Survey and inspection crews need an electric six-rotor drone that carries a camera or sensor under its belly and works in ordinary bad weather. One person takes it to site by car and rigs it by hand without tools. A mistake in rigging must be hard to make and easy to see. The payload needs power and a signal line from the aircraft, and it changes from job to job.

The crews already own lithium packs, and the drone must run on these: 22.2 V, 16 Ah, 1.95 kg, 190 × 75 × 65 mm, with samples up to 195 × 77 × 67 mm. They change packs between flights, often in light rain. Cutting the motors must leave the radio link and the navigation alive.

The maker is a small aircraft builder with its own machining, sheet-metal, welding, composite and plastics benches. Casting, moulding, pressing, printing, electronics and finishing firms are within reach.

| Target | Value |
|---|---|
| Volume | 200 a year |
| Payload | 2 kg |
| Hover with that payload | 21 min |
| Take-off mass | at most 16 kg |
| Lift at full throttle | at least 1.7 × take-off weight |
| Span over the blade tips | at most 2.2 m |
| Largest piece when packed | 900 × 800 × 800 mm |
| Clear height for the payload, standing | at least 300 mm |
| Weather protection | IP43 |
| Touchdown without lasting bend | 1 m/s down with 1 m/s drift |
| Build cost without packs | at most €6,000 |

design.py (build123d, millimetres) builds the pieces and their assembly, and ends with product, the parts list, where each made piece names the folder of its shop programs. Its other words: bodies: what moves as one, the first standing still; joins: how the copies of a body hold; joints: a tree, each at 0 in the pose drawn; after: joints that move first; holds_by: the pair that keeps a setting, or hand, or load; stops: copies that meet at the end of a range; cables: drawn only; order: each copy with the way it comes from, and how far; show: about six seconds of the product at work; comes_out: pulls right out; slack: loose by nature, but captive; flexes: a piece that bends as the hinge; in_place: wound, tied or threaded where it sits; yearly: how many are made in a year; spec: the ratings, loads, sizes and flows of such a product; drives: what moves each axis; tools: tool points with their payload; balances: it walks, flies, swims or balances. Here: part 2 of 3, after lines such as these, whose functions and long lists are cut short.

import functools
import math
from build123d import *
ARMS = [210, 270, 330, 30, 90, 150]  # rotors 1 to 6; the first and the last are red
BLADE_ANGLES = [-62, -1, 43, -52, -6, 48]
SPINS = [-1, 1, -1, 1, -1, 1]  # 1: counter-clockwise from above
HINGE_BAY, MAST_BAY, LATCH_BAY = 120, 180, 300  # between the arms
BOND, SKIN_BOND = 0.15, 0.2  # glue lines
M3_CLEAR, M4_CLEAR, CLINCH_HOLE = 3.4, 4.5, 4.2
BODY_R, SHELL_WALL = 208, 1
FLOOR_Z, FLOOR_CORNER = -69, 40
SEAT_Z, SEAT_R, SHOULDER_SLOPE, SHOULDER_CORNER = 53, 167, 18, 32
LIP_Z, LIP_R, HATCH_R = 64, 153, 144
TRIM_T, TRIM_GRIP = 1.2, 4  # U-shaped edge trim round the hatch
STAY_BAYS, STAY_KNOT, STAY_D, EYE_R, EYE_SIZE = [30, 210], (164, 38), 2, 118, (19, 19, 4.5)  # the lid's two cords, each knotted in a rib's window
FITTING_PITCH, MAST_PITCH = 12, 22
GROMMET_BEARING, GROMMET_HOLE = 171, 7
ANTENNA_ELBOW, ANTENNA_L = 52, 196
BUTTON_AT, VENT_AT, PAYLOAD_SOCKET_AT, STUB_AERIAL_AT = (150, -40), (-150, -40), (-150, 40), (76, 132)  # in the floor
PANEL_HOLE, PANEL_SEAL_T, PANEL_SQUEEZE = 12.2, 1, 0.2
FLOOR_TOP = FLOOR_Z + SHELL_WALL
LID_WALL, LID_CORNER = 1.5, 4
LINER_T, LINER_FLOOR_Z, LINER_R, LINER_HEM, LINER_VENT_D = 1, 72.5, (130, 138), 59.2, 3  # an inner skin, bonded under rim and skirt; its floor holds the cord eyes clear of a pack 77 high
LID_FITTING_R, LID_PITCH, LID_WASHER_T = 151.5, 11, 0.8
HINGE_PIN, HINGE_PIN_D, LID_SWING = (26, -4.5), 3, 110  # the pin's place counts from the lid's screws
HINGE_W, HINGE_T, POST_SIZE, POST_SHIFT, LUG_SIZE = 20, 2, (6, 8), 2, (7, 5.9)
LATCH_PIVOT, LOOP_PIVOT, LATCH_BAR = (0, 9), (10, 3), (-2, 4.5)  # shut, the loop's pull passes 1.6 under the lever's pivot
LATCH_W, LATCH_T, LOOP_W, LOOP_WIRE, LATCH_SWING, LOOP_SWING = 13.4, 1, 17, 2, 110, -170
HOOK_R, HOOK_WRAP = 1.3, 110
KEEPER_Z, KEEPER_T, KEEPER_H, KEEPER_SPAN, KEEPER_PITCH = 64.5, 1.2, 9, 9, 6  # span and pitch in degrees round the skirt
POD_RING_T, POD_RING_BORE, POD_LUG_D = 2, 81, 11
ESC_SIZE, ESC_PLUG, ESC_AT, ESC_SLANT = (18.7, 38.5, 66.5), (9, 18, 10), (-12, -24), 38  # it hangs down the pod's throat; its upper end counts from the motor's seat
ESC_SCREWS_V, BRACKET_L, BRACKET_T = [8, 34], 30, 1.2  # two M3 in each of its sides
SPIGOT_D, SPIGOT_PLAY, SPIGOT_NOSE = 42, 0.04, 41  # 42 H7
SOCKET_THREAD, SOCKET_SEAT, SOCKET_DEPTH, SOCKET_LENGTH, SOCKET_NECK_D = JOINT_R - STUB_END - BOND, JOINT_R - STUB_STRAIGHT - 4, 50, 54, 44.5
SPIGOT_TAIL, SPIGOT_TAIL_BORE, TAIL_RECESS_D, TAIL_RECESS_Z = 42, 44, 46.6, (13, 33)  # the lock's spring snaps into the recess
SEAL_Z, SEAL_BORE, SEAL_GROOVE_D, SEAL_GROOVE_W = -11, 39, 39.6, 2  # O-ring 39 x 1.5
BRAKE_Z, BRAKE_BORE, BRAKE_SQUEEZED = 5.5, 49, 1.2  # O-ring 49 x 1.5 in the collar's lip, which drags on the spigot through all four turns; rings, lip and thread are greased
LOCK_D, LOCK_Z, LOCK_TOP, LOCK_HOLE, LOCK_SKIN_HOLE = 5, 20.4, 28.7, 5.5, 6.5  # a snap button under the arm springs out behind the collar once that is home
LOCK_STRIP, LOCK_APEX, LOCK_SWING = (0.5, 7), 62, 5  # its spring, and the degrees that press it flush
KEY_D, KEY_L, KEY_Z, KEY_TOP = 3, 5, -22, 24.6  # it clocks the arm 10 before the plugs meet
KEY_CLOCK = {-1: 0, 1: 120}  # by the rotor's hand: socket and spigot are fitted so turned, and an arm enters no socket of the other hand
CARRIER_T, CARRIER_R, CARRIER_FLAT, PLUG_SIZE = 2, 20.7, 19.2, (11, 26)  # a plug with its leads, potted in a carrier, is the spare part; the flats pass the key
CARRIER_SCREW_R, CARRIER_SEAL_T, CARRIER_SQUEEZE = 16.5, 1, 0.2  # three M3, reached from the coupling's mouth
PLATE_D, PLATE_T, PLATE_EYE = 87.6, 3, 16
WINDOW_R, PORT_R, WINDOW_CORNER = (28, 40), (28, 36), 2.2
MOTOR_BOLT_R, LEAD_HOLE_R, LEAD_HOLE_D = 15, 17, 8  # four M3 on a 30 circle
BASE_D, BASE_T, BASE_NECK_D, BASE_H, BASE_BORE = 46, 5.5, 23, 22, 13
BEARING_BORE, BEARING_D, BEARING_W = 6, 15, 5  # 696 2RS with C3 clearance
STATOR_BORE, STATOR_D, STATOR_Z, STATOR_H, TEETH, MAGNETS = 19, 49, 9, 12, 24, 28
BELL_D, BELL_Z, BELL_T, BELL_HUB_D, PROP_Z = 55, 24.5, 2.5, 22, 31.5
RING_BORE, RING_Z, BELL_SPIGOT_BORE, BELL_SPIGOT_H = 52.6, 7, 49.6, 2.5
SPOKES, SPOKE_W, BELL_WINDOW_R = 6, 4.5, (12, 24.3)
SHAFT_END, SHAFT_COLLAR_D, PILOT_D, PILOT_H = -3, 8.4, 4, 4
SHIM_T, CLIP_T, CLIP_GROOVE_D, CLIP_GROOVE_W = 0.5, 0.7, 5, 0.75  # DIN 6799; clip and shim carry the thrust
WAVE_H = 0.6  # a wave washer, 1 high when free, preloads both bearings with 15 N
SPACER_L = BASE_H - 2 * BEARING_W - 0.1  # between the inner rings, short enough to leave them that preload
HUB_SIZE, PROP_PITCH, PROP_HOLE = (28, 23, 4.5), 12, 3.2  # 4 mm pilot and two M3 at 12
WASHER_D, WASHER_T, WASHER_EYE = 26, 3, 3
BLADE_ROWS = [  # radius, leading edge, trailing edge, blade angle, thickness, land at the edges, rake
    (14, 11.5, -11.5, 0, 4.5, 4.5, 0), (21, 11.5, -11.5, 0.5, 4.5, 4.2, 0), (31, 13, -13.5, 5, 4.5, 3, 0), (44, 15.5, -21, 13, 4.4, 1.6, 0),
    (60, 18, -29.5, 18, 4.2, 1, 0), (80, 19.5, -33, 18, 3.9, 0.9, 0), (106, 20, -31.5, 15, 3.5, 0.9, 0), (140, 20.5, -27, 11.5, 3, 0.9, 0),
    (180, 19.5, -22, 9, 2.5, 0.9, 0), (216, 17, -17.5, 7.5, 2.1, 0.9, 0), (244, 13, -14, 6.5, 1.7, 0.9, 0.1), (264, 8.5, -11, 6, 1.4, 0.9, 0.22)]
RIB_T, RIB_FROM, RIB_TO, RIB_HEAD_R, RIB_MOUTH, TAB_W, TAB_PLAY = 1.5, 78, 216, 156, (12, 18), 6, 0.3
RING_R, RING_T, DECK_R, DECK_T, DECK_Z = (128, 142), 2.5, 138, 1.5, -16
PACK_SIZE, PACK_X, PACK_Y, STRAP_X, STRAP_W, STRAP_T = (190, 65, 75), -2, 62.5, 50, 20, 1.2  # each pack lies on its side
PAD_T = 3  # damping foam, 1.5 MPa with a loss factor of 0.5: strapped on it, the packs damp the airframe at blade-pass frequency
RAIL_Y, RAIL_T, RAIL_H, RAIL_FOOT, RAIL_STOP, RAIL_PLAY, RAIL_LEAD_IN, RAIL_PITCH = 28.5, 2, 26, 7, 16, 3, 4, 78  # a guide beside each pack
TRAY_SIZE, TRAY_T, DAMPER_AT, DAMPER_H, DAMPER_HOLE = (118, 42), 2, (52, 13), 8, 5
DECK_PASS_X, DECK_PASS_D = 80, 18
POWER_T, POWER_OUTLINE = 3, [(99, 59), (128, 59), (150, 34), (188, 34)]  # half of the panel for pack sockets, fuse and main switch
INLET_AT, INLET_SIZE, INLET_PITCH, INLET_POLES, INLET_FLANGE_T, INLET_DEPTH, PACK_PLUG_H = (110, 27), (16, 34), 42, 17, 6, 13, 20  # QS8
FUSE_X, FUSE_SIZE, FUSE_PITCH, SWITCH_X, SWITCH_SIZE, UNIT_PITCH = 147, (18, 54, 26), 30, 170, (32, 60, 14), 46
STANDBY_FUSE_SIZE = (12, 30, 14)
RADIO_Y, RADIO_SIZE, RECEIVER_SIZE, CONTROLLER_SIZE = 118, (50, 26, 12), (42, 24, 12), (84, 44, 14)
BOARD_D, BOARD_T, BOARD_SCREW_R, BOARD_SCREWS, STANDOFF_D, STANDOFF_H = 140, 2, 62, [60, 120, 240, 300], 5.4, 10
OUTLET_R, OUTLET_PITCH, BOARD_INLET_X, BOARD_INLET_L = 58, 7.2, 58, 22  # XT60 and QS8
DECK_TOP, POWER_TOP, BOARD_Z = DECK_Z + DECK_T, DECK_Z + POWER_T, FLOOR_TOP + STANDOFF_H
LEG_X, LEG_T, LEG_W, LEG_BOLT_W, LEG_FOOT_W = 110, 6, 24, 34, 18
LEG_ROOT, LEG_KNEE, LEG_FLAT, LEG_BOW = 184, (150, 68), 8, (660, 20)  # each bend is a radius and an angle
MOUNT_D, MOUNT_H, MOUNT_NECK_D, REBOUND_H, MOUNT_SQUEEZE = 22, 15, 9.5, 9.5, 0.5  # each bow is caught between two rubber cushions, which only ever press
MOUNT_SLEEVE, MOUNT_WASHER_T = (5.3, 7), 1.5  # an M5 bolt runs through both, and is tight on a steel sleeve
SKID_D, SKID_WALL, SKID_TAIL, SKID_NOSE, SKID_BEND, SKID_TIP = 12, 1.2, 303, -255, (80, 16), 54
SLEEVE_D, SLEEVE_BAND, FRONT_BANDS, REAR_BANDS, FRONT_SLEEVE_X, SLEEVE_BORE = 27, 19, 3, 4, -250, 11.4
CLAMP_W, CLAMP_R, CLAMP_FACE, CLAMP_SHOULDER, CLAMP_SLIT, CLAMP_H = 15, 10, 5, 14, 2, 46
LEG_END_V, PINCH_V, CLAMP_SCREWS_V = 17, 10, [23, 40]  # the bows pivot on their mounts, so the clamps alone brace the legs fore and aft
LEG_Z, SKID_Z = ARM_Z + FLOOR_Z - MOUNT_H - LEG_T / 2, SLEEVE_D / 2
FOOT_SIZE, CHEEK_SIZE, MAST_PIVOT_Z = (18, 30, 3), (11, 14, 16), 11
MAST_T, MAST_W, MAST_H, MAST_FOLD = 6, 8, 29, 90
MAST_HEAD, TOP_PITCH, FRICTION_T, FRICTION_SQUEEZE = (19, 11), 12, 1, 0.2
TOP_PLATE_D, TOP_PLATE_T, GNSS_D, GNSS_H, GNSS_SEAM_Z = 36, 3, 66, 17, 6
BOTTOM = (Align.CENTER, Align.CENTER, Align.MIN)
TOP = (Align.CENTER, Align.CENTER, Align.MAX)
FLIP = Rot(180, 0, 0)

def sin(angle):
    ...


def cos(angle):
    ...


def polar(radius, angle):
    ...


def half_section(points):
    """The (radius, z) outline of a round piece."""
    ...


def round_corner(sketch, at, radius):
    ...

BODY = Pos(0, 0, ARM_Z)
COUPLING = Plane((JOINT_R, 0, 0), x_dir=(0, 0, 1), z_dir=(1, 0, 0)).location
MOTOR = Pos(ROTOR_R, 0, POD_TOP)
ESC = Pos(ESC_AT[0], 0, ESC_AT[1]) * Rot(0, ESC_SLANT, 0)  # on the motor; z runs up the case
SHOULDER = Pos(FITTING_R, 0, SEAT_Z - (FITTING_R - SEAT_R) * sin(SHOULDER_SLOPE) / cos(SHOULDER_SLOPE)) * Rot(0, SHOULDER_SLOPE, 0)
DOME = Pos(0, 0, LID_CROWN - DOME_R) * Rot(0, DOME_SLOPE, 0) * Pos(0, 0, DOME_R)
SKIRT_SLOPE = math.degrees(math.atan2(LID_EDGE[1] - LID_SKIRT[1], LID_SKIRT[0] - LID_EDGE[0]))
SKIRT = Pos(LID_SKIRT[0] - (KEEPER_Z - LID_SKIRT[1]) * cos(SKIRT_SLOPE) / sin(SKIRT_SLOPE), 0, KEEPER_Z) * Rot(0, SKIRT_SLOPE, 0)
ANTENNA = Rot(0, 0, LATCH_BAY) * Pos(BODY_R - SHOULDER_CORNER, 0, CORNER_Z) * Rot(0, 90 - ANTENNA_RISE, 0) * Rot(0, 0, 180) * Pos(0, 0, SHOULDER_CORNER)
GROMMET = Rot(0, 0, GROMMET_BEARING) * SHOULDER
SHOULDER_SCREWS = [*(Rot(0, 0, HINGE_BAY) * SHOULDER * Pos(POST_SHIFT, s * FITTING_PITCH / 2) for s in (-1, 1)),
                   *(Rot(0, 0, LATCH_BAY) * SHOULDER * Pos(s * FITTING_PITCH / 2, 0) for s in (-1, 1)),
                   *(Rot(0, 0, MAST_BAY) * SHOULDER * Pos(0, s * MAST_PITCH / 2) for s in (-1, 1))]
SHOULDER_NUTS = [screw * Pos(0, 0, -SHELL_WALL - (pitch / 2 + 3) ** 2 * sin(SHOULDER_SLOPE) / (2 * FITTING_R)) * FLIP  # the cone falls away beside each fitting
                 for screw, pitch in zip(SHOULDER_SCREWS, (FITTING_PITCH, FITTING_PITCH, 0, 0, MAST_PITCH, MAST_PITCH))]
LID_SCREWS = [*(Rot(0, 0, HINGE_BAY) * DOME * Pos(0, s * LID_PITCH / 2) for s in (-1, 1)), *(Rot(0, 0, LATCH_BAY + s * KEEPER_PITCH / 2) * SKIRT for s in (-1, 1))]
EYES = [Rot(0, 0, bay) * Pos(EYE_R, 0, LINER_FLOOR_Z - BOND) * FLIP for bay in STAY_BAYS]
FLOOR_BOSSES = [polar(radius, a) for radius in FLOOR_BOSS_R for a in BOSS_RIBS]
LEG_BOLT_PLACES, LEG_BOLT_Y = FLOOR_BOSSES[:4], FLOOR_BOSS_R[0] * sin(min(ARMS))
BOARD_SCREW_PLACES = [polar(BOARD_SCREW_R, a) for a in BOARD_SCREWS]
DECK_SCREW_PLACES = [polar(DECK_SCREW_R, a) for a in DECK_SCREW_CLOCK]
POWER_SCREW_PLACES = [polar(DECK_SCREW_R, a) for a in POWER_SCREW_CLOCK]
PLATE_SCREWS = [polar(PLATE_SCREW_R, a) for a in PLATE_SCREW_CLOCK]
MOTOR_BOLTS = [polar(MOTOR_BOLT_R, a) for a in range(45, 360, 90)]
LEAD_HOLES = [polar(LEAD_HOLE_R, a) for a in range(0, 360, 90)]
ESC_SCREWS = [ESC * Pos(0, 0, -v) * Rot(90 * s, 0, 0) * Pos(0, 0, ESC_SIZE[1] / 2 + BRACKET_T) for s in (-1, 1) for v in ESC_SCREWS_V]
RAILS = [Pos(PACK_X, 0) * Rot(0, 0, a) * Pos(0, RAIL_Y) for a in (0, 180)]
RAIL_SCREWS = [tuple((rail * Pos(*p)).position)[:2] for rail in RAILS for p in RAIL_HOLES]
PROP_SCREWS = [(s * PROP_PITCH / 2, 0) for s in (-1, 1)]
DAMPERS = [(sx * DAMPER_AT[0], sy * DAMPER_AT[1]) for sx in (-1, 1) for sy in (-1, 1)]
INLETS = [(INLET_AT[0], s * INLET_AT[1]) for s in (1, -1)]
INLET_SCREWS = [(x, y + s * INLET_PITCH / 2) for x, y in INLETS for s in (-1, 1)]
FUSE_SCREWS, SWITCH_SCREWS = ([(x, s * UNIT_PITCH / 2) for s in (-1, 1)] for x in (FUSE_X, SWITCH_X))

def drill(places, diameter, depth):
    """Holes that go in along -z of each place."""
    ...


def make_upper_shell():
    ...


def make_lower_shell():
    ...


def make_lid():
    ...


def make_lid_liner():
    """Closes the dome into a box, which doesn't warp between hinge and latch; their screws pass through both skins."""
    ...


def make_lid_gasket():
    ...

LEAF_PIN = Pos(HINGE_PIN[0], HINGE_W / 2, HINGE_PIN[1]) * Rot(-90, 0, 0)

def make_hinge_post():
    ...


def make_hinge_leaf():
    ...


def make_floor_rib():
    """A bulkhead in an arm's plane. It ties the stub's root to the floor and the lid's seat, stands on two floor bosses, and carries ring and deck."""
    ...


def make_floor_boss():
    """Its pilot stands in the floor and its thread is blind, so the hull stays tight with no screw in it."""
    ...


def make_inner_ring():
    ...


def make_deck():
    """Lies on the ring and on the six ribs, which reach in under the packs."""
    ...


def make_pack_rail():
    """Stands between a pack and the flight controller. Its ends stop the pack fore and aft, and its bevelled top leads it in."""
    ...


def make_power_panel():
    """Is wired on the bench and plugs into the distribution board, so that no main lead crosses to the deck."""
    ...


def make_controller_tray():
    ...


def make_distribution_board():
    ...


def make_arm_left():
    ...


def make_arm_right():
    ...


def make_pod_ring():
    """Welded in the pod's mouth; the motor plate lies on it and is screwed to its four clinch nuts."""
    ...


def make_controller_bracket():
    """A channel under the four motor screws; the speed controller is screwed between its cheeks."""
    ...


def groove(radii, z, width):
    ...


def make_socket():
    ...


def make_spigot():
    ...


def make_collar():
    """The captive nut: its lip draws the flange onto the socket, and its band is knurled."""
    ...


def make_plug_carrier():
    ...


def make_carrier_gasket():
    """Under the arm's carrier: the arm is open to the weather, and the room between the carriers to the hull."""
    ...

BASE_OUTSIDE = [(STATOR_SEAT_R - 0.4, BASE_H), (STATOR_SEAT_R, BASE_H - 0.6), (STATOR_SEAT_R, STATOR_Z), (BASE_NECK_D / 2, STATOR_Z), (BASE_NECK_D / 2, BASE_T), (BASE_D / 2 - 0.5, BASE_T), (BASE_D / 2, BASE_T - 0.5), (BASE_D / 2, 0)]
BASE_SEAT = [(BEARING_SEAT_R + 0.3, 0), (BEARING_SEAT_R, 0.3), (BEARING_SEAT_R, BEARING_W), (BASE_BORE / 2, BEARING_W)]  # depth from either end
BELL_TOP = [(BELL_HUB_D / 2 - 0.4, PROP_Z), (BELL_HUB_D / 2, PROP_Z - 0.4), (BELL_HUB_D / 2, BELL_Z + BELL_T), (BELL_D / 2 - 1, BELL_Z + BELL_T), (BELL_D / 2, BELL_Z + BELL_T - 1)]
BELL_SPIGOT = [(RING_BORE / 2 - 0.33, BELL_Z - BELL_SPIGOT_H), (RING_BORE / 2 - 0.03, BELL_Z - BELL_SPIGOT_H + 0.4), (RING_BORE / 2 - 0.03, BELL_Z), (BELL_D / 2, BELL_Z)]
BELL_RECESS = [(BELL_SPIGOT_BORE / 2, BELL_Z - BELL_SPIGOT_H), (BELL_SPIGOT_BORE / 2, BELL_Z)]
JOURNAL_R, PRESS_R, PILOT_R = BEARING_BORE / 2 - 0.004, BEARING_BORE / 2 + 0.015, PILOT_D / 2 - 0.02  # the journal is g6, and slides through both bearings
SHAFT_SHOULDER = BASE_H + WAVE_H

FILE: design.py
SHAFT_JOURNAL = [(JOURNAL_R - 0.3, SHAFT_END), (JOURNAL_R, SHAFT_END + 0.5), (JOURNAL_R, SHAFT_SHOULDER), (SHAFT_COLLAR_D / 2, SHAFT_SHOULDER), (SHAFT_COLLAR_D / 2, BELL_Z)]
SHAFT_HEAD = [(PILOT_R - 0.4, PROP_Z + PILOT_H), (PILOT_R, PROP_Z + PILOT_H - 0.4), (PILOT_R, PROP_Z - 0.2), (PRESS_R - 0.3, PROP_Z - 0.2), (PRESS_R, PROP_Z - 0.8), (PRESS_R, BELL_Z)]


def sector(radii, half_angle, spoke=0.0):
    """A window about +x between two radii and two rays, less half a spoke at each side."""
    with BuildSketch(mode=Mode.PRIVATE) as window:
        Circle(radii[1])
        Circle(radii[0], mode=Mode.SUBTRACT)
        with Locations((spoke / 2 / sin(half_angle), 0)):
            Polygon((0, 0), polar(2 * radii[1], -half_angle), polar(2 * radii[1], half_angle), align=None, mode=Mode.INTERSECT)
        fillet(window.vertices(), WINDOW_CORNER)
    return window.sketch


def plate_windows():
    """Each kind of window, with its bearings."""
    return [(sector(WINDOW_R, 36, 22), range(0, 360, 90)), (sector(PORT_R, 9), range(45, 360, 90))]


def bell_windows():
    return [(sector(BELL_WINDOW_R, 180 / SPOKES, SPOKE_W), range(0, 360, 360 // SPOKES))]


def make_motor_plate():
    kinds = plate_windows()
    with BuildPart() as plate:
        with BuildSketch():
            Circle(PLATE_D / 2)
            Circle(PLATE_EYE / 2, mode=Mode.SUBTRACT)
            for window, bearings in kinds:
                with Locations(*(Rot(0, 0, a) for a in bearings)):
                    add(window, mode=Mode.SUBTRACT)
        extrude(amount=PLATE_T)
        with Locations(*MOTOR_BOLTS):
            Hole(M3_CLEAR / 2)
        with Locations(*LEAD_HOLES[::2]):
            Hole(LEAD_HOLE_D / 2)
        with Locations(*((*p, PLATE_T) for p in PLATE_SCREWS)):
            CounterSinkHole(M3_CLEAR / 2, 6.72 / 2, counter_sink_angle=90)  # ISO 10642 M3
    return plate.part


def make_motor_base():
    with BuildPart() as base:
        revolve(half_section(BASE_OUTSIDE + BASE_SEAT + [(r, BASE_H - z) for r, z in BASE_SEAT[::-1]]), Axis.Z)
        with Locations(*MOTOR_BOLTS):
            Hole(3 / 2)  # M3
        with Locations(*LEAD_HOLES):
            Hole(LEAD_HOLE_D / 2)
    return base.part


def make_bell():
    (window, bearings), = bell_windows()
    bore = [(BEARING_BORE / 2 + 0.3, BELL_Z), (BEARING_BORE / 2, BELL_Z + 0.3), (BEARING_BORE / 2, PROP_Z)]
    with BuildPart() as bell:
        revolve(half_section(BELL_TOP + BELL_SPIGOT[::-1] + BELL_RECESS + bore), Axis.Z)
        with BuildSketch(Plane.XY.offset(BELL_Z)):
            with Locations(*(Rot(0, 0, a) for a in bearings)):
                add(window)
        extrude(amount=BELL_T, mode=Mode.SUBTRACT)
        with Locations(*PROP_SCREWS):
            Hole(3 / 2)  # M3
    return bell.part


def make_motor_shaft():
    slot = [(CLIP_GROOVE_D / 2, -SHIM_T), (CLIP_GROOVE_D / 2, -SHIM_T - CLIP_GROOVE_W), (BEARING_BORE, -SHIM_T - CLIP_GROOVE_W), (BEARING_BORE, -SHIM_T)]
    with BuildPart() as shaft:
        revolve(half_section([(0, SHAFT_END), *SHAFT_JOURNAL, *SHAFT_HEAD[::-1], (0, PROP_Z + PILOT_H)]), Axis.Z)
        revolve(half_section(slot), Axis.Z, mode=Mode.SUBTRACT)
    return shaft.part


def aerofoil(radius, lead, trail, angle, thickness, land, rake):
    """A flat-bottomed section with a land at each edge; the leading edge is at +y."""
    def point(share, upper):
        y = lead + (trail - lead) * share
        back = (thickness - land) * 2.6 * math.sqrt(share) * (1 - share)
        return Vector(radius - rake * y, y, land / 2 + y * sin(angle) / cos(angle) + (land / 2 + back if upper else -land / 2))
    roots = [k / 6 for k in range(7)]
    return Wire([Edge.make_spline([point(s * s, True) for s in roots], parameters=roots), Edge.make_line(point(1, True), point(1, False)),
                 Edge.make_line(point(1, False), point(0, False)), Edge.make_line(point(0, False), point(0, True))])


@functools.cache
def blade(spin):
    solid = Solid.make_loft([aerofoil(*row) for row in BLADE_ROWS])
    return solid if spin > 0 else solid.mirror(Plane.XZ)


def propeller(spin):
    with BuildPart() as prop:
        Box(*HUB_SIZE, align=BOTTOM)
        with PolarLocations(0, 2):
            add(blade(spin))
        drill([Pos(*p, HUB_SIZE[2]) for p in PROP_SCREWS], PROP_HOLE, HUB_SIZE[2] + 1)
        drill([Pos(0, 0, HUB_SIZE[2])], PILOT_D, HUB_SIZE[2] + 1)
    return prop.part


def make_propeller_ccw():
    return propeller(1)


def make_propeller_cw():
    return propeller(-1)


def countersunk_disc(diameter, thickness, places):
    with BuildPart() as disc:
        Cylinder(diameter / 2, thickness, align=BOTTOM)
        with Locations(*((*p, thickness) for p in places)):
            CounterSinkHole(M3_CLEAR / 2, 6.72 / 2, counter_sink_angle=90)  # ISO 10642 M3
    return disc.part


def make_propeller_washer():
    disc = countersunk_disc(WASHER_D, WASHER_T, PROP_SCREWS)
    with BuildPart() as washer:
        add(disc)
        Hole(WASHER_EYE / 2)
    return washer.part


# ---- Landing gear
KNEE_ANGLE, LEG_ANGLE = LEG_KNEE[1], LEG_KNEE[1] + LEG_BOW[1]
KNEE_DROP = LEG_KNEE[0] * (1 - cos(KNEE_ANGLE))
LEG_REACH = LEG_ROOT + LEG_KNEE[0] * sin(KNEE_ANGLE) + LEG_FLAT * cos(KNEE_ANGLE) + LEG_BOW[0] * (sin(LEG_ANGLE) - sin(KNEE_ANGLE))
LEG_DROP = KNEE_DROP + LEG_FLAT * sin(KNEE_ANGLE) + LEG_BOW[0] * (cos(KNEE_ANGLE) - cos(LEG_ANGLE))
LEG_SHIN = (LEG_Z - SKID_Z - LEG_DROP - (CLAMP_FACE - LEG_T / 2) * cos(LEG_ANGLE)) / sin(LEG_ANGLE) - LEG_END_V
ANKLE = Pos(LEG_REACH, 0, -LEG_DROP) * Rot(0, LEG_ANGLE - 90, 0) * Pos(LEG_T / 2 - CLAMP_FACE, 0, -LEG_SHIN - LEG_END_V)  # on the skid's axis; z runs up the leg, x outward
SKID_Y = ANKLE.position.X
LEG_SWELL = [(0, LEG_W / 2), (LEG_BOLT_Y - MOUNT_NECK_D / 2, LEG_BOLT_W / 2), (LEG_BOLT_Y + MOUNT_NECK_D / 2, LEG_BOLT_W / 2), (LEG_ROOT - 40, LEG_W / 2)]
LEG_BOLT_HOLE, LEG_FOOT_HOLES = Pos(LEG_BOLT_Y, 0, LEG_T / 2), [ANKLE * Pos(CLAMP_FACE, 0, v) * Rot(0, 90, 0) for v in CLAMP_SCREWS_V]


def make_landing_bow():
    """A left and a right leg as one leaf spring, wider at its bolts and tapering to the feet. Two bows take 56 J, a touchdown at 2.8 m/s, and spring back."""
    sole = -LEG_DROP - LEG_SHIN - 1
    with BuildPart() as leg:
        with BuildLine(Plane.XZ):
            run = Line((0, 0), (LEG_ROOT, 0))
            knee = CenterArc((LEG_ROOT, -LEG_KNEE[0]), LEG_KNEE[0], 90, -KNEE_ANGLE)
            flat = PolarLine(knee @ 1, LEG_FLAT, -KNEE_ANGLE)
            bow = TangentArc(flat @ 1, (LEG_REACH, -LEG_DROP), tangent=flat % 1)
            PolarLine(bow @ 1, LEG_SHIN, -LEG_ANGLE)
        with BuildSketch(Plane.YZ):
            Rectangle(LEG_W, LEG_T)
        sweep()
        with BuildSketch():
            Polygon(*((x, -y) for x, y in LEG_SWELL), *LEG_SWELL[::-1], align=None)
        extrude(amount=LEG_T / 2, both=True)
        with BuildSketch(Plane.YZ):
            Polygon((LEG_W / 2, -KNEE_DROP), (LEG_FOOT_W / 2, sole), (LEG_W, sole), (LEG_W, -KNEE_DROP), align=None)
            mirror(about=Plane.YZ)
        extrude(amount=LEG_REACH + 2 * LEG_T, mode=Mode.SUBTRACT)
        drill([LEG_BOLT_HOLE], MOUNT_NECK_D, LEG_T + 1)
        drill(LEG_FOOT_HOLES, 4, LEG_T + 1)  # M4
        mirror(about=Plane.YZ)
    return leg.part


def make_skid():
    with BuildPart() as skid:
        with BuildLine(Plane.XZ):
            Line((SKID_TAIL, 0), (SKID_NOSE, 0))
            bend = CenterArc((SKID_NOSE, SKID_BEND[0]), SKID_BEND[0], -90, -SKID_BEND[1])
            PolarLine(bend @ 1, SKID_TIP, 180 - SKID_BEND[1])
        with BuildSketch(Plane.YZ.offset(SKID_TAIL)):
            Circle(SKID_D / 2)
            Circle(SKID_D / 2 - SKID_WALL, mode=Mode.SUBTRACT)
        sweep()
    return skid.part


def clamp_outline():
    """Round the skid and up the leg's outer face; x is outward, y up the leg."""
    with BuildSketch(mode=Mode.PRIVATE) as outline:
        Circle(CLAMP_R)
        Polygon((-CLAMP_R, 0), (CLAMP_R, 0), (CLAMP_R, CLAMP_H), (CLAMP_FACE, CLAMP_H), (CLAMP_FACE, CLAMP_SHOULDER), (-CLAMP_R, CLAMP_SHOULDER), align=None)
        round_corner(outline, (CLAMP_FACE, CLAMP_SHOULDER), 3.1)
        round_corner(outline, (CLAMP_R, CLAMP_H), 1.5)
        round_corner(outline, (-CLAMP_R, CLAMP_SHOULDER), 1.5)
    return outline.sketch


def clamp_hole(v):
    return Pos(CLAMP_R, v, CLAMP_W / 2) * Rot(0, 90, 0)


def make_skid_clamp():
    with BuildPart() as clamp:
        extrude(clamp_outline(), CLAMP_W)
        Hole(SKID_D / 2)
        Box(CLAMP_SLIT, CLAMP_SHOULDER + 1, CLAMP_W, align=(Align.CENTER, Align.MIN, Align.MIN), mode=Mode.SUBTRACT)
        drill([clamp_hole(v) for v in (PINCH_V, *CLAMP_SCREWS_V)], M4_CLEAR, CLAMP_R)
        drill([clamp_hole(PINCH_V)], 4, 2 * CLAMP_R)  # M4 in the far jaw
    return clamp.part


def sleeve(bands):
    """A foam sleeve of barrel-shaped bands, a little tight on the skid."""
    with BuildPart() as rubber:
        with BuildSketch(Plane.XZ) as section:
            with Locations(*((SLEEVE_BORE / 2, k * SLEEVE_BAND) for k in range(bands))):
                Rectangle((SLEEVE_D - SLEEVE_BORE) / 2, SLEEVE_BAND, align=Align.MIN)
            with Locations(*((SLEEVE_D / 2, k * SLEEVE_BAND) for k in range(bands + 1))):
                Polygon((0, -2), (0, 2), (-1.5, 0.4), (-1.5, -0.4), align=None, mode=Mode.SUBTRACT)
        revolve(axis=Axis.Z)
    return rubber.part


def make_front_sleeve():
    return sleeve(FRONT_BANDS)


def make_rear_sleeve():
    return sleeve(REAR_BANDS)


# ---- Mast
MAST_PIVOT = Pos(0, CHEEK_SIZE[1] / 2, MAST_PIVOT_Z) * Rot(-90, 0, 0)
TOP_SCREWS = [(s * TOP_PITCH / 2, 0) for s in (-1, 1)]
MAST_TOP = [Pos(x, MAST_H, MAST_T / 2) * Rot(-90, 0, 0) for x, _ in TOP_SCREWS]
FOOT_SCREWS = [(0, s * MAST_PITCH / 2) for s in (-1, 1)]


def foot_outlines():
    """The sole, and the two cheeks that squeeze the mast between rubber washers."""
    cheek = (CHEEK_SIZE[1] - MAST_T) / 2 - FRICTION_T + FRICTION_SQUEEZE
    with BuildSketch(mode=Mode.PRIVATE) as sole:
        RectangleRounded(*FOOT_SIZE[:2], 4)
    with BuildSketch(mode=Mode.PRIVATE) as cheeks:
        with GridLocations(0, CHEEK_SIZE[1] - cheek, 1, 2):
            RectangleRounded(CHEEK_SIZE[0], cheek, 0.5)
    return sole.sketch, cheeks.sketch


def make_mast_foot():
    sole, cheeks = foot_outlines()
    with BuildPart() as foot:
        extrude(sole, FOOT_SIZE[2])
        extrude(cheeks, CHEEK_SIZE[2])
        with Locations(*FOOT_SCREWS):
            Hole(M3_CLEAR / 2)
        drill([MAST_PIVOT], 3.1, CHEEK_SIZE[1])
    return foot.part


def make_mast():
    """One heel stands on the foot when the mast is upright, the other when it is folded."""
    drop = MAST_PIVOT_Z - FOOT_SIZE[2]
    with BuildPart() as mast:
        with BuildSketch():
            Rectangle(MAST_W, MAST_H, align=(Align.CENTER, Align.MIN))
            with Locations((0, MAST_H - MAST_HEAD[1] / 2)):
                RectangleRounded(*MAST_HEAD, 1)
            Circle(5.5)
            with Locations(Rot(0, 0, -SHOULDER_SLOPE)):
                Polygon((-8.5, -drop), (-5, -drop), (0, -4), (4, 0), (drop, 5), (drop, 8.5), (-5, 8.5), (-8.5, -4), align=None)
        extrude(amount=MAST_T)
        Hole(3.1 / 2)
        drill(MAST_TOP, 3, 7)  # M3
    return mast.part


def make_top_plate():
    return countersunk_disc(TOP_PLATE_D, TOP_PLATE_T, TOP_SCREWS)


# ---- Bought: standard parts
def screw(head, d, length, key, socket_z):
    with BuildPart() as part:
        revolve(half_section([(0, -length), (d * 0.39, -length), (d / 2, d * 0.11 - length), *head, (0, head[-1][1])]), Axis.Z)
        with BuildSketch(Plane.XY.offset(socket_z)):
            RegularPolygon(key / 2, 6, major_radius=False)
        extrude(amount=d, mode=Mode.SUBTRACT)
    return part.part


def button_screw(d, length):
    """ISO 7380"""
    r, h = 0.95 * d, 0.55 * d
    return screw([(d / 2, 0), (r, 0), (r, 0.15 * h), (0.91 * r, 0.4 * h), (0.7 * r, 0.75 * h), (0.45 * r, h)], d, length, {3: 2, 4: 2.5, 5: 3}[d], 0.3 * h)


def sunk_screw(length):
    """ISO 10642 M3"""
    return screw([(1.5, -1.86), (3.36, 0)], 3, length, 2, -1.3)


def hex_nut(bore, flats, height, crown=0.0):
    with BuildPart() as nut:
        with BuildSketch():
            RegularPolygon(flats / 2, 6, major_radius=False)
        extrude(amount=height)
        if crown:
            Cylinder(0.47 * flats, height + crown, align=BOTTOM)
        Hole(bore / 2)
    return nut.part


def turned(points):
    with BuildPart() as part:
        revolve(half_section(points), Axis.Z)
    return part.part


def bush(bore, outside, height):
    return turned([(bore / 2, 0), (outside / 2, 0), (outside / 2, height), (bore / 2, height)])


def dowel(d, length):
    """ISO 2338"""
    return turned([(0, 0), (d / 2 - 0.3, 0), (d / 2, 0.3), (d / 2, length - 0.3), (d / 2 - 0.3, length), (0, length)])


def race(bore, outside, seat):
    """One ring of a ball bearing, chamfered at the diameter that is seated."""
    with BuildPart() as ring:
        add(bush(bore, outside, BEARING_W))
        chamfer([e for e in ring.edges().filter_by(GeomType.CIRCLE) if abs(2 * e.radius - seat) < 0.01], 0.3)
    return ring.part


def make_shaft_clip():
    with BuildPart() as clip:
        with BuildSketch():
            Circle(11 / 2)
            Circle(CLIP_GROOVE_D / 2, mode=Mode.SUBTRACT)
            Polygon((0, -2.1), (2.5, -2.1), (6, -3), (6, 3), (2.5, 2.1), (0, 2.1), align=None, mode=Mode.SUBTRACT)
        extrude(amount=CLIP_T)
    return clip.part


def o_ring(bore):
    with BuildPart() as ring:
        Torus(bore / 2 + 0.75, 0.75)
    return ring.part


# ---- Bought: units, by their outsides only
def make_stator():
    with BuildPart() as stator:
        with BuildSketch():
            Circle(STATOR_D / 2)
            Circle(STATOR_D / 2 - 1.2, mode=Mode.SUBTRACT)
            with PolarLocations(STATOR_D / 2, TEETH, 180 / TEETH):
                Rectangle(4, 1.4, mode=Mode.SUBTRACT)
            with PolarLocations(18, TEETH):
                Rectangle(11.4, 1.8)
            Circle(13)
            Circle(STATOR_BORE / 2, mode=Mode.SUBTRACT)
        extrude(amount=STATOR_H)
        chamfer([e for e in stator.edges().filter_by(GeomType.CIRCLE) if e.radius < 10], 0.3)
        with BuildSketch(Plane.XY.offset(-2.3)):
            with PolarLocations(18.2, TEETH):
                Polygon((-4.6, -1.5), (4.4, -2.5), (4.4, 2.5), (-4.6, 1.5), align=None)
        extrude(amount=STATOR_H + 4.6)  # the coils
    return stator.part


def make_magnet_ring():
    with BuildPart() as ring:
        with BuildSketch(Plane.XY.offset(STATOR_Z)):
            Circle(RING_BORE / 2 + 0.5)
            Circle(STATOR_D / 2 + 0.3, mode=Mode.SUBTRACT)
            with PolarLocations(RING_BORE / 2, MAGNETS):
                Rectangle(5, 1, mode=Mode.SUBTRACT)
        extrude(amount=STATOR_H)
        revolve(half_section([(RING_BORE / 2, RING_Z), (BELL_D / 2, RING_Z), (BELL_D / 2, BELL_Z), (RING_BORE / 2 + 0.3, BELL_Z), (RING_BORE / 2, BELL_Z - 0.3)]), Axis.Z)
    return ring.part


def case(size, corner):
    with BuildPart() as part:
        with BuildSketch():
            RectangleRounded(*size[:2], corner)
        extrude(amount=size[2])
        chamfer(part.edges().group_by(Axis.Z)[-1], corner / 3)
    return part.part


def screwed_case(size):
    with BuildPart() as part:
        add(case(size, 3))
        drill([Pos(0, s * UNIT_PITCH / 2) * FLIP for s in (-1, 1)], 3, 7)  # M3
    return part.part


def make_speed_controller():
    """Potted in its case, with the phases at the upper end; its socket is drawn with the plug in it."""
    with BuildPart() as esc:
        with BuildSketch():
            RectangleRounded(*ESC_SIZE[:2], 2)
        extrude(amount=-ESC_SIZE[2])
        with Locations((0, 0, -ESC_SIZE[2])):
            Box(*ESC_PLUG, align=TOP)
        drill([ESC.inverse() * p for p in ESC_SCREWS], 3, BRACKET_T + 6)  # M3
    return esc.part


LOCK_PAD = -math.sqrt(TAIL_RECESS_D ** 2 - LOCK_STRIP[1] ** 2) / 2  # the strip's edges lie on the recess
LOCK_LEG = LOCK_PAD + 2
LOCK_BUTTON = Pos(LOCK_PAD, 0, LOCK_Z + 0.2) * Rot(0, -90, 0)


def make_lock_spring():
    """A hairpin of spring strip that stands across the spigot's tail, its upper foot between the recess's shoulders; in the coupling's coordinates."""
    pad, leg, end = LOCK_PAD + LOCK_STRIP[0] / 2, LOCK_LEG + LOCK_STRIP[0] / 2, TAIL_RECESS_Z[0] + 0.1
    with BuildPart() as spring:
        with BuildLine(Plane.XZ) as strip:
            FilletPolyline((pad, end), (pad, LOCK_Z + LOCK_D), (leg, LOCK_Z + 2 * LOCK_D), (leg, LOCK_APEX + 6), (-pad, TAIL_RECESS_Z[1] - 1.3), (-pad, end), radius=2.5)
        with BuildSketch(Plane(strip.line @ 0, x_dir=(1, 0, 0), z_dir=strip.line % 0)):
            Rectangle(*LOCK_STRIP)
        sweep()
    return spring.part


def make_lock_button():
    """On the hairpin's end; its side is straight where the collar meets it."""
    with BuildPart() as button:
        Cylinder(LOCK_D / 2, LOCK_TOP + LOCK_PAD, align=BOTTOM)
        fillet(button.edges().sort_by(Axis.Z)[-1], 1.5)
    return button.part


def make_arm_receptacle():
    with BuildPart() as receptacle:
        with BuildSketch():
            RectangleRounded(*PLUG_SIZE, 2)
        extrude(amount=-16)
        with BuildSketch() as mouth:
            Rectangle(PLUG_SIZE[0] - 3, PLUG_SIZE[1] - 3)
            chamfer(mouth.vertices().group_by(Axis.Y)[-1], 2)
        extrude(amount=-9, mode=Mode.SUBTRACT)
    return receptacle.part


def make_arm_plug():
    with BuildPart() as plug:
        with BuildSketch():
            RectangleRounded(*PLUG_SIZE, 2)
        extrude(amount=12)
        with BuildSketch() as nose:
            Rectangle(PLUG_SIZE[0] - 3.2, PLUG_SIZE[1] - 3.2)
            chamfer(nose.vertices().group_by(Axis.Y)[-1], 2)
        extrude(amount=-8.5)
    return plug.part


def make_pack_socket():
    with BuildPart() as socket:
        with BuildSketch():
            RectangleRounded(INLET_SIZE[0] + 3, INLET_PITCH + 8, 8)
        extrude(amount=INLET_FLANGE_T)
        with BuildSketch():
            RectangleRounded(*INLET_SIZE, 1.5)
        extrude(amount=-INLET_DEPTH)
        with BuildSketch(Plane.XY.offset(INLET_FLANGE_T)):
            Rectangle(INLET_SIZE[0] - 3, INLET_SIZE[1] - 3)
        extrude(amount=-10, mode=Mode.SUBTRACT)
        with GridLocations(0, INLET_PITCH, 1, 2):
            Hole(3 / 2)
    return socket.part


def make_board_inlet():
    """Lies on the board with its mouth at the origin, looking along z."""
    with BuildPart() as inlet:
        with BuildSketch():
            RectangleRounded(*INLET_SIZE, 1.5)
        extrude(amount=-BOARD_INLET_L)
        Box(INLET_SIZE[0] - 3, INLET_SIZE[1] - 3, 10, align=TOP, mode=Mode.SUBTRACT)
    return inlet.part


def make_pack_plug():
    with BuildPart() as plug:
        with BuildSketch():
            RectangleRounded(*INLET_SIZE, 1.5)
        extrude(amount=PACK_PLUG_H)
        Box(INLET_SIZE[0] - 2.96, INLET_SIZE[1] - 2.96, 9.5, align=TOP)
    return plug.part


def make_outlet():
    """A board socket with its plug in it, as one piece"""
    with BuildPart() as outlet:
        with BuildSketch() as outline:
            Rectangle(8.2, 15.6)
            chamfer(outline.vertices().group_by(Axis.Y)[-1], 2.5)
        extrude(amount=20)
    return outlet.part


def make_pack_pad():
    with BuildPart() as pad:
        with BuildSketch():
            RectangleRounded(*PACK_SIZE[:2], 4)
        extrude(amount=PAD_T)
    return pad.part


def make_pack_strap():
    width, height = PACK_SIZE[1], PACK_SIZE[2] + PAD_T + DECK_T
    with BuildPart() as strap:
        with BuildSketch(Plane.YZ):
            RectangleRounded(width + 2 * STRAP_T, height + 2 * STRAP_T, 1.5)
            RectangleRounded(width, height, 0.3, mode=Mode.SUBTRACT)
        extrude(amount=STRAP_W / 2, both=True)
    return strap.part


def make_damper():
    neck, top = DAMPER_HOLE / 2, DAMPER_H + TRAY_T
    return turned([(1, -DECK_T - 1.5), (3, -DECK_T - 1.5), (3.5, -DECK_T), (neck, -DECK_T), (neck, 0), (4, 0), (5.5, DAMPER_H / 3), (5.5, DAMPER_H * 2 / 3),
                   (4, DAMPER_H), (neck, DAMPER_H), (neck, top), (3.5, top), (3, top + 1.5), (1, top + 1.5)])


def make_grommet():
    neck = GROMMET_HOLE / 2
    return turned([(1.75, 1.5), (4.5, 1.5), (5.2, 0), (neck, 0), (neck, -SHELL_WALL), (4.5, -SHELL_WALL), (4, -SHELL_WALL - 1.5), (1.75, -SHELL_WALL - 1.5)])


def make_deck_grommet():
    neck = DECK_PASS_D / 2
    return turned([(neck - 1.5, 1.2), (neck + 1.5, 1.2), (neck + 2, 0), (neck, 0), (neck, -DECK_T), (neck + 1, -DECK_T), (neck + 0.5, -DECK_T - 1.2), (neck - 1.5, -DECK_T - 1.2)])


def make_gear_mount():
    """The upper cushion, whose neck lines the bow's hole."""
    r, bore, neck = MOUNT_D / 2, MOUNT_SLEEVE[1] / 2, MOUNT_NECK_D / 2
    return turned([(bore, MOUNT_SQUEEZE), (r - 1.5, MOUNT_SQUEEZE), (r, -1.5), (r, -MOUNT_H), (neck, -MOUNT_H), (neck, 0.5 - MOUNT_H - LEG_T), (neck - 0.5, -MOUNT_H - LEG_T), (bore, -MOUNT_H - LEG_T)])

def make_hatch_trim():
    inner, outer, top, under = HATCH_R - TRIM_T, HATCH_R + TRIM_GRIP, LIP_Z, LIP_Z - SHELL_WALL
    with BuildPart() as trim:
        with BuildSketch(Plane.XZ) as section:
            Polygon((outer, top), (outer, top + TRIM_T / 2), (inner, top + TRIM_T), (inner, under - TRIM_T), (outer, under - TRIM_T / 2), (outer, under), (HATCH_R, under), (HATCH_R, top), align=None)
            fillet(section.vertices().group_by(Axis.X)[0], TRIM_T)
        revolve(axis=Axis.Z)
    return trim.part


def make_standoff():
    """Self-clinching and blind; it is pressed into the floor from outside."""
    r, head = STANDOFF_D / 2, -SHELL_WALL
    return turned([(0, head - 0.3), (r + 0.5, head - 0.3), (r + 0.5, head), (r, head), (r, STANDOFF_H - 0.3), (r - 0.3, STANDOFF_H), (1.5, STANDOFF_H), (1.5, STANDOFF_H - 6), (0, STANDOFF_H - 6)])


def make_cord_eye():
    with BuildPart() as eye:
        Box(*EYE_SIZE[:2], 1.5, align=BOTTOM)
        Box(9, 9, EYE_SIZE[2], align=BOTTOM)
        with Locations((0, 0, 1.2)):
            Box(10, 4, STAY_D + 0.2, align=BOTTOM, mode=Mode.SUBTRACT)
    return eye.part


def make_lead_bush():
    neck, top = LEAD_HOLE_D / 2 + 0.2, PLATE_T + BASE_T
    return turned([(3, -1), (5, -1), (5, 0), (neck, 0), (neck, top - 0.5), (neck - 0.5, top), (3, top)])


def make_satellite_receiver():
    r = GNSS_D / 2
    with BuildPart() as receiver:
        with BuildSketch(Plane.XZ) as section:
            Polygon((0, 0), (r - 3, 0), (r, 3), (r, GNSS_H - 4), (r - 8, GNSS_H - 1), (r - 8.5, GNSS_H), (r - 11, GNSS_H), (r - 11.5, GNSS_H - 0.6), (0, GNSS_H - 0.6), align=None)
            round_corner(section, (r, GNSS_H - 4), 4)
        revolve(axis=Axis.Z)
        revolve(groove((r - 0.5, r + 1), GNSS_SEAM_Z, 0.6), Axis.Z, mode=Mode.SUBTRACT)  # between cap and base
        with Locations(Pos(2 - r, 0, 7) * Rot(0, -90, 0)):
            Cone(5.5, 3.5, 14, align=BOTTOM)  # the lead's boot
    return receiver.part


def make_antenna():
    """z runs out of the shell and x up the rod."""
    with BuildPart() as antenna:
        revolve(half_section([(3.175, 9), (3.175, 2), (6.5, 2), (7, 3), (7, 14), (6, 15), (6, ANTENNA_ELBOW), (0, ANTENNA_ELBOW), (0, 9)]), Axis.Z)
        with Locations((6, 0, ANTENNA_ELBOW - 8)):
            Box(4, 3.5, 24, align=TOP, mode=Mode.SUBTRACT)  # the slot of its swivel
        with BuildSketch(Plane.XY.offset(ANTENNA_ELBOW)) as rod:
            Polygon((-8, 0), (-8, 7.5), (84, 7), (114, 3.6), (ANTENNA_L, 3), (ANTENNA_L, 0), align=None)
            round_corner(rod, (-8, 7.5), 4)
            round_corner(rod, (ANTENNA_L, 3), 2.5)
        revolve(axis=Axis((0, 0, ANTENNA_ELBOW), (1, 0, 0)))
    return antenna.part


LOOP_BAR = (SHOULDER.inverse() * SKIRT * Pos(LATCH_BAR[0], 0, LATCH_BAR[1])).position
LOOP_REACH = LOOP_BAR - Vector(LOOP_PIVOT[0], 0, LOOP_PIVOT[1])
LOOP_RISE = math.degrees(math.atan2(LOOP_REACH.Z, -LOOP_REACH.X))
LEVER = Pos(LATCH_PIVOT[0], 0, LATCH_PIVOT[1])
LOOP = Pos(LOOP_PIVOT[0], 0, LOOP_PIVOT[1]) * Rot(0, LOOP_RISE, 0)
LATCH_POST, LEVER_WEB = 5, 3.2  # the post's thickness, and the web's height over the pivot


def make_latch_base():
    with BuildPart() as base:
        with Locations((5, 0, 0)):
            Box(29, LATCH_W, LATCH_T, align=BOTTOM)
        with Locations((LATCH_PIVOT[0], 0, 0)):
            Box(LATCH_POST, LATCH_W - 2.4, LATCH_PIVOT[1], align=BOTTOM)
        with Locations(LEVER * Rot(90, 0, 0)):
            Cylinder(LATCH_POST / 2, LATCH_W - 2.4)
            Cylinder(1, LATCH_W)
        drill([Pos(s * FITTING_PITCH / 2, 0, LATCH_T) for s in (-1, 1)], M3_CLEAR, 2)
    return base.part


def make_latch_lever():
    """A channel, drawn shut: its sides lie on the base, where the loop's pull holds them. Wide open, its web meets the post."""
    web = LATCH_PIVOT[1] + LEVER_WEB
    nose = LATCH_PIVOT[0] + (LEVER_WEB * sin(LATCH_SWING) - LATCH_POST / 2) / cos(LATCH_SWING)
    with BuildPart() as lever:
        with BuildSketch(Plane.XZ):
            Polygon((nose, web + LATCH_T), (nose, web), (-2.5, 10.5), (-2.5, 7.5), (8, LATCH_T), (18, LATCH_T), (24.6, 3.6), (25, 4.5), (5, web + LATCH_T), align=None)
        extrude(amount=LATCH_W / 2, both=True)
        with BuildSketch(Plane.XZ):
            Polygon((-5, web), (-5, 0), (24.6, 0), (24.6, 3.6), (4.8, web), align=None)
        extrude(amount=LATCH_W / 2 - LATCH_T, both=True, mode=Mode.SUBTRACT)
        with Locations(LEVER * Rot(90, 0, 0), LOOP * Rot(90, 0, 0)):
            Cylinder(LOOP_WIRE / 2 + 0.03, LATCH_W, mode=Mode.SUBTRACT)
        drill([Pos(FITTING_PITCH / 2, 0, web + LATCH_T)], 6.2, 5)
    return lever.part


def make_latch_loop():
    """About its pivot in the lever; it reaches along -x."""
    reach, side, end = LOOP_REACH.length, LOOP_W / 2, LATCH_W / 2 - LATCH_T
    with BuildPart() as loop:
        with BuildLine() as wire:
            FilletPolyline((0, end), (0, side), (-reach, side), (-reach, -side), (0, -side), (0, -end), radius=1.6)
        with BuildSketch(Plane(wire.line @ 0, z_dir=wire.line % 0)):
            Circle(LOOP_WIRE / 2)
        sweep()
    return loop.part


def make_latch_keeper():
    """Its plate is bent to the lid's skirt, and its hook curls over the loop."""
    cradle = Vector(*LATCH_BAR) - Vector(*polar(HOOK_R - LOOP_WIRE / 2, SKIRT_SLOPE - SHOULDER_SLOPE - LOOP_RISE))
    along = lambda angle: SKIRT.inverse() * Rot(0, 0, angle) * SKIRT
    section = along(-KEEPER_SPAN / 2) * half_section([(-KEEPER_H / 2, 0), (KEEPER_H / 2, 0), (KEEPER_H / 2, KEEPER_T), (-KEEPER_H / 2, KEEPER_T)])
    with BuildPart() as keeper:
        revolve(section, Axis.Z.located(SKIRT.inverse()), KEEPER_SPAN)
        with BuildSketch(Plane.XZ):
            with Locations(cradle):
                Circle(HOOK_R + KEEPER_T)
                Circle(HOOK_R, mode=Mode.SUBTRACT)
                Polygon((0, 0), *(polar(9, a) for a in (0, HOOK_WRAP / 2, HOOK_WRAP)), align=None, mode=Mode.INTERSECT)
            with Locations(cradle + Vector(HOOK_R, 0)):
                Rectangle(KEEPER_T, cradle.Y - KEEPER_T / 2, align=(Align.MIN, Align.MAX))
        extrude(amount=4.5, both=True)
        drill([along(s * KEEPER_PITCH / 2) * Pos(0, 0, KEEPER_T) for s in (-1, 1)], M3_CLEAR, 2)
    return keeper.part


# ---- Where the copies lie
def at(bearing):
    return BODY * Rot(0, 0, bearing)


COUPLINGS = [at(a) * COUPLING for a in ARMS]
KEYED = [place * Rot(0, 0, KEY_CLOCK[spin]) for place, spin in zip(COUPLINGS, SPINS)]
MOTORS = [at(a) * MOTOR for a in ARMS]
ROTORS = [at(a) * MOTOR * Rot(0, 0, turn - a) for a, turn in zip(ARMS, BLADE_ANGLES)]
POD_RINGS = [place * Pos(0, 0, -PLATE_T - POD_RING_T) for place in MOTORS]
RED_ARMS, WHITE_ARMS = [ARMS[0], ARMS[-1]], ARMS[1:-1]
LEGS = [Pos(sx * LEG_X, 0, LEG_Z) * Rot(0, 0, sy * 90) for sx in (-1, 1) for sy in (-1, 1)]
CLAMPS = [leg * ANKLE * Rot(90, 0, 0) * Pos(0, 0, -CLAMP_W / 2) for leg in LEGS]
SKIDS = [Pos(0, s * SKID_Y, SKID_Z) for s in (-1, 1)]
FOOT = at(MAST_BAY) * SHOULDER
UPRIGHT = FOOT * Pos(0, 0, MAST_PIVOT_Z) * Rot(0, -SHOULDER_SLOPE, 0)
GNSS = UPRIGHT * Pos(0, 0, MAST_H + TOP_PLATE_T)
DECK = BODY * Pos(0, 0, DECK_TOP)
BOARD = BODY * Pos(0, 0, BOARD_Z + BOARD_T)
POWER = BODY * Pos(0, 0, POWER_TOP)
BOARD_INLET = BOARD * Pos(BOARD_INLET_X + BOARD_INLET_L / 2, 0, INLET_SIZE[0] / 2) * Rot(0, 90, 0)
UNDER_LID = Pos(0, 0, -LID_WALL - BOND - LINER_T - 0.04) * FLIP  # a flat washer on a hollow face
PANEL = [BODY * Pos(*p, FLOOR_Z) * FLIP for p in (BUTTON_AT, VENT_AT, PAYLOAD_SOCKET_AT)]
AERIAL_SEAT = 0.35  # the bulkhead jack's shoulder stands off the hollow face of the shell's corner
STUB_AERIAL = BODY * Pos(*STUB_AERIAL_AT, FLOOR_Z) * FLIP
BEARING_Z = (0, BASE_H - BEARING_W)
CARRIER_Z = (-SOCKET_DEPTH, CARRIER_SQUEEZE - SPIGOT_NOSE - CARRIER_SEAL_T - CARRIER_T)  # the socket's and the spigot's
MOUNTS = [BODY * Pos(*p, FLOOR_Z) for p in LEG_BOLT_PLACES]
MOUNT_STACK = MOUNT_H + LEG_T + REBOUND_H

if __name__ == "__main__":
    arm_left, arm_right, pod_ring = make_arm_left(), make_arm_right(), make_pod_ring()
    socket, spigot, collar, carrier = make_socket(), make_spigot(), make_collar(), make_plug_carrier()
    plate, base, bell, shaft = make_motor_plate(), make_motor_base(), make_bell(), make_motor_shaft()
    prop_cw, prop_ccw, prop_washer = make_propeller_cw(), make_propeller_ccw(), make_propeller_washer()
    rib, boss, bow, mount, skid, clamp = make_floor_rib(), make_floor_boss(), make_landing_bow(), make_gear_mount(), make_skid(), make_skid_clamp()
    front_sleeve, rear_sleeve = make_front_sleeve(), make_rear_sleeve()
    rebound, mount_sleeve, mount_washer = bush(MOUNT_SLEEVE[1], MOUNT_D, REBOUND_H + MOUNT_SQUEEZE), bush(*MOUNT_SLEEVE, MOUNT_STACK), bush(MOUNT_SLEEVE[0], MOUNT_D, MOUNT_WASHER_T)
    rail, bracket, carrier_gasket, lock_spring, lock_button = make_pack_rail(), make_controller_bracket(), make_carrier_gasket(), make_lock_spring(), make_lock_button()
    stator, magnets, esc, clip, seal = make_stator(), make_magnet_ring(), make_speed_controller(), make_shaft_clip(), o_ring(SEAL_BORE)
    plug, receptacle, pack_socket, pack_plug, outlet = make_arm_plug(), make_arm_receptacle(), make_pack_socket(), make_pack_plug(), make_outlet()
    pack, strap, damper, deck_grommet = case(PACK_SIZE, 4), make_pack_strap(), make_damper(), make_deck_grommet()
    inner_race, outer_race, shim = race(BEARING_BORE, 8.9, BEARING_BORE), race(9.3, BEARING_D, BEARING_D), bush(BEARING_BORE + 0.1, 8.5, SHIM_T)
    wave_washer = bush(BEARING_BORE + 0.1, 8.5, WAVE_H)
    spacer, key, lead_bush = bush(BEARING_BORE + 0.1, 8, SPACER_L), dowel(KEY_D, KEY_L), make_lead_bush()
    clinch_nut = turned([(1.5, -0.9), (2.1, -0.9), (2.1, 0), (3.15, 0), (3.15, 1.5), (1.5, 1.5)])
    m3 = {length: button_screw(3, length) for length in (4, 6, 8, 10, 20)}
    m4 = {length: button_screw(4, length) for length in (12, 20)}
    leg_bolt, prop_screw, sunk_m3 = button_screw(5, 40), sunk_screw(14), sunk_screw(8)
    lock_nut, panel_nut, antenna_nut, standoff = hex_nut(3, 5.5, 2.4, 1.6), hex_nut(12, 15, 3), hex_nut(6.35, 8, 2), make_standoff()
    panel_seal, brake_ring, eye, pad = bush(12, 16, PANEL_SEAL_T), o_ring(BRAKE_BORE), make_cord_eye(), make_pack_pad()
    lid_washer, friction_washer = bush(3.2, 9, LID_WASHER_T), bush(3.2, 10, FRICTION_T)
    button = turned([(0, 4), (4, 4), (4, 2), (7, 2), (8, 0), (6, 0), (6, -12), (5, -12), (5, -18), (0, -18)])
    vent = turned([(0, 7), (7, 7), (8, 6), (8, 0), (6, 0), (6, -8), (3, -8), (3, 3), (0, 3)])
    payload_socket = turned([(0, 12), (6.5, 12), (7, 11.5), (7, 3), (8, 3), (8, 0), (6, 0), (6, -8), (5, -8), (5, -14), (0, -14)])  # with its cap on
    bulkhead = turned([(0, 8.5), (3.175, 8.5), (3.175, -SHELL_WALL - AERIAL_SEAT), (4.6, -SHELL_WALL - AERIAL_SEAT), (4.6, -5), (2.2, -5), (2.2, -12), (0, -12)])
    stub_aerial = turned([(3.175, 9), (3.175, 2), (4.5, 2), (4.5, 12), (3.5, 30), (2.5, 32), (0, 32), (0, 9)])
    assembly = Compound(children=[
        BODY * make_lower_shell(),  # Lower shell-1
        BODY * make_upper_shell(),  # Upper shell-1
        BODY * make_lid(),  # Lid-1
        BODY * make_lid_liner(),  # Lid liner-1
        BODY * make_hatch_trim(),  # Hatch trim-1
        BODY * Pos(0, 0, SEAT_Z) * make_lid_gasket(),  # Lid gasket-1
        *[at(a) * Pos(0, RIB_T / 2, 0) * Rot(90, 0, 0) * rib for a in ARMS],  # Floor rib
        *[BODY * Pos(*p, FLOOR_TOP) * boss for p in FLOOR_BOSSES],  # Floor boss
        BODY * Pos(0, 0, DECK_Z - RING_T) * make_inner_ring(),  # Inner ring-1
        *[BODY * Pos(*p, DECK_Z - RING_T) * FLIP * clinch_nut for p in DECK_SCREW_PLACES + POWER_SCREW_PLACES],  # Clinch nut
        *[BODY * p * clinch_nut for p in SHOULDER_NUTS],  # Shoulder nut
        BODY * Pos(0, 0, DECK_Z) * make_deck(),  # Deck-1
        *[DECK * Pos(*p) * m3[6] for p in DECK_SCREW_PLACES],  # Deck screw
        *[DECK * Pos(s * DECK_PASS_X, 0) * deck_grommet for s in (1, -1)],  # Deck grommet
        *[DECK * Pos(*p) * damper for p in DAMPERS],  # Damper
        DECK * Pos(0, 0, DAMPER_H) * make_controller_tray(),  # Controller tray-1
        DECK * Pos(0, 0, DAMPER_H + TRAY_T) * case(CONTROLLER_SIZE, 4),  # Flight controller-1
        DECK * Pos(0, -RADIO_Y) * case(RADIO_SIZE, 2),  # Telemetry radio-1
        DECK * Pos(0, RADIO_Y) * case(RECEIVER_SIZE, 2),  # Control receiver-1
        *[DECK * p * rail for p in RAILS],  # Pack rail
        *[DECK * Pos(*p, -DECK_T) * FLIP * clinch_nut for p in RAIL_SCREWS],  # Rail nut
        *[DECK * Pos(*p, RAIL_T) * m3[6] for p in RAIL_SCREWS],  # Rail screw
        *[DECK * Pos(PACK_X, s * PACK_Y) * pad for s in (1, -1)],  # Pack pad
        *[DECK * Pos(PACK_X, s * PACK_Y, PAD_T) * pack for s in (1, -1)],  # Battery pack
        *[DECK * Pos(sx * STRAP_X, sy * PACK_Y, (PACK_SIZE[2] + PAD_T - DECK_T) / 2) * strap for sy in (1, -1) for sx in (-1, 1)],  # Pack strap
        BODY * Pos(0, 0, DECK_Z) * make_power_panel(),  # Power panel-1
        *[POWER * Pos(*p) * m3[8] for p in POWER_SCREW_PLACES],  # Power panel screw
        *[POWER * Pos(*p) * pack_socket for p in INLETS],  # Pack socket
        *[POWER * Pos(*p, INLET_FLANGE_T) * pack_plug for p in INLETS],  # Pack plug
        *[POWER * Pos(*p, -POWER_T) * FLIP * m3[8] for p in INLET_SCREWS],  # Pack socket screw
        POWER * Pos(FUSE_X, 0) * screwed_case(FUSE_SIZE),  # Main fuse-1
        *[POWER * Pos(*p, -POWER_T) * FLIP * m3[8] for p in FUSE_SCREWS],  # Fuse screw
        POWER * Pos(SWITCH_X, 0, -POWER_T) * FLIP * screwed_case(SWITCH_SIZE),  # Main switch-1
        *[POWER * Pos(*p) * m3[8] for p in SWITCH_SCREWS],  # Switch screw
        POWER * Pos(SWITCH_X, 0) * case(STANDBY_FUSE_SIZE, 2),  # Standby fuse-1
        BOARD_INLET * make_board_inlet(),  # Board inlet-1
        BOARD_INLET * pack_plug,  # Inlet plug-1
        BODY * Pos(0, 0, BOARD_Z) * make_distribution_board(),  # Distribution board-1
        *[BOARD * Rot(0, 0, a) * Pos(OUTLET_R, 0) * outlet for a in ARMS],  # Outlet
        *[BODY * Pos(*p, FLOOR_TOP) * standoff for p in BOARD_SCREW_PLACES],  # Standoff
        *[BOARD * Pos(*p) * m3[6] for p in BOARD_SCREW_PLACES],  # Board screw
        *[p * panel_seal for p in PANEL],  # Panel seal
        PANEL[0] * Pos(0, 0, PANEL_SEAL_T - PANEL_SQUEEZE) * button,  # Arming button-1
        PANEL[1] * Pos(0, 0, PANEL_SEAL_T - PANEL_SQUEEZE) * vent,  # Vent-1
        PANEL[2] * Pos(0, 0, PANEL_SEAL_T - PANEL_SQUEEZE) * payload_socket,  # Payload socket-1
        *[p * Pos(0, 0, -SHELL_WALL) * FLIP * panel_nut for p in PANEL],  # Panel nut
        *[p * bulkhead for p in (BODY * ANTENNA, STUB_AERIAL * Pos(0, 0, AERIAL_SEAT))],  # Antenna bulkhead
        *[p * antenna_nut for p in (BODY * ANTENNA, STUB_AERIAL)],  # Antenna nut
        STUB_AERIAL * stub_aerial,  # Stub aerial-1
        BODY * ANTENNA * make_antenna(),  # Antenna-1
        BODY * GROMMET * make_grommet(),  # Grommet-1
        at(HINGE_BAY) * SHOULDER * make_hinge_post(),  # Hinge post-1
        at(HINGE_BAY) * DOME * make_hinge_leaf(),  # Hinge leaf-1
        at(HINGE_BAY) * DOME * LEAF_PIN * FLIP * dowel(HINGE_PIN_D, HINGE_W),  # Hinge pin-1
        at(LATCH_BAY) * SHOULDER * make_latch_base(),  # Latch base-1
        at(LATCH_BAY) * SHOULDER * make_latch_lever(),  # Latch lever-1
        at(LATCH_BAY) * SHOULDER * LOOP * make_latch_loop(),  # Latch loop-1
        at(LATCH_BAY) * SKIRT * make_latch_keeper(),  # Latch keeper-1
        *[BODY * p * Pos(0, 0, t) * m3[6] for p, t in zip(SHOULDER_SCREWS, (HINGE_T, HINGE_T, LATCH_T, LATCH_T))],  # Fitting screw
        *[BODY * p * Pos(0, 0, t) * m3[10] for p, t in zip(LID_SCREWS, (HINGE_T, HINGE_T, KEEPER_T, KEEPER_T))],  # Lid screw
        *[BODY * p * UNDER_LID * lid_washer for p in LID_SCREWS],  # Lid washer
        *[BODY * p * UNDER_LID * Pos(0, 0, LID_WASHER_T) * lock_nut for p in LID_SCREWS],  # Lid nut
        *[BODY * p * eye for p in EYES],  # Cord eye
        FOOT * make_mast_foot(),  # Mast foot-1
        *[BODY * p * Pos(0, 0, FOOT_SIZE[2]) * m3[8] for p in SHOULDER_SCREWS[4:]],  # Foot screw
        UPRIGHT * Pos(0, MAST_T / 2, 0) * Rot(90, 0, 0) * make_mast(),  # Mast-1
        FOOT * MAST_PIVOT * m3[20],  # Mast pivot-1
        FOOT * MAST_PIVOT * Pos(0, 0, -CHEEK_SIZE[1]) * FLIP * lock_nut,  # Mast nut-1
        UPRIGHT * Pos(0, 0, MAST_H) * make_top_plate(),  # Top plate-1
        *[GNSS * Pos(*p) * sunk_m3 for p in TOP_SCREWS],  # Top plate screw
        *[UPRIGHT * Rot(90 * s, 0, 0) * Pos(0, 0, MAST_T / 2) * friction_washer for s in (-1, 1)],  # Friction washer
        GNSS * make_satellite_receiver(),  # Satellite receiver-1
        *[p * mount for p in MOUNTS],  # Gear mount
        *[p * FLIP * mount_sleeve for p in MOUNTS],  # Mount sleeve
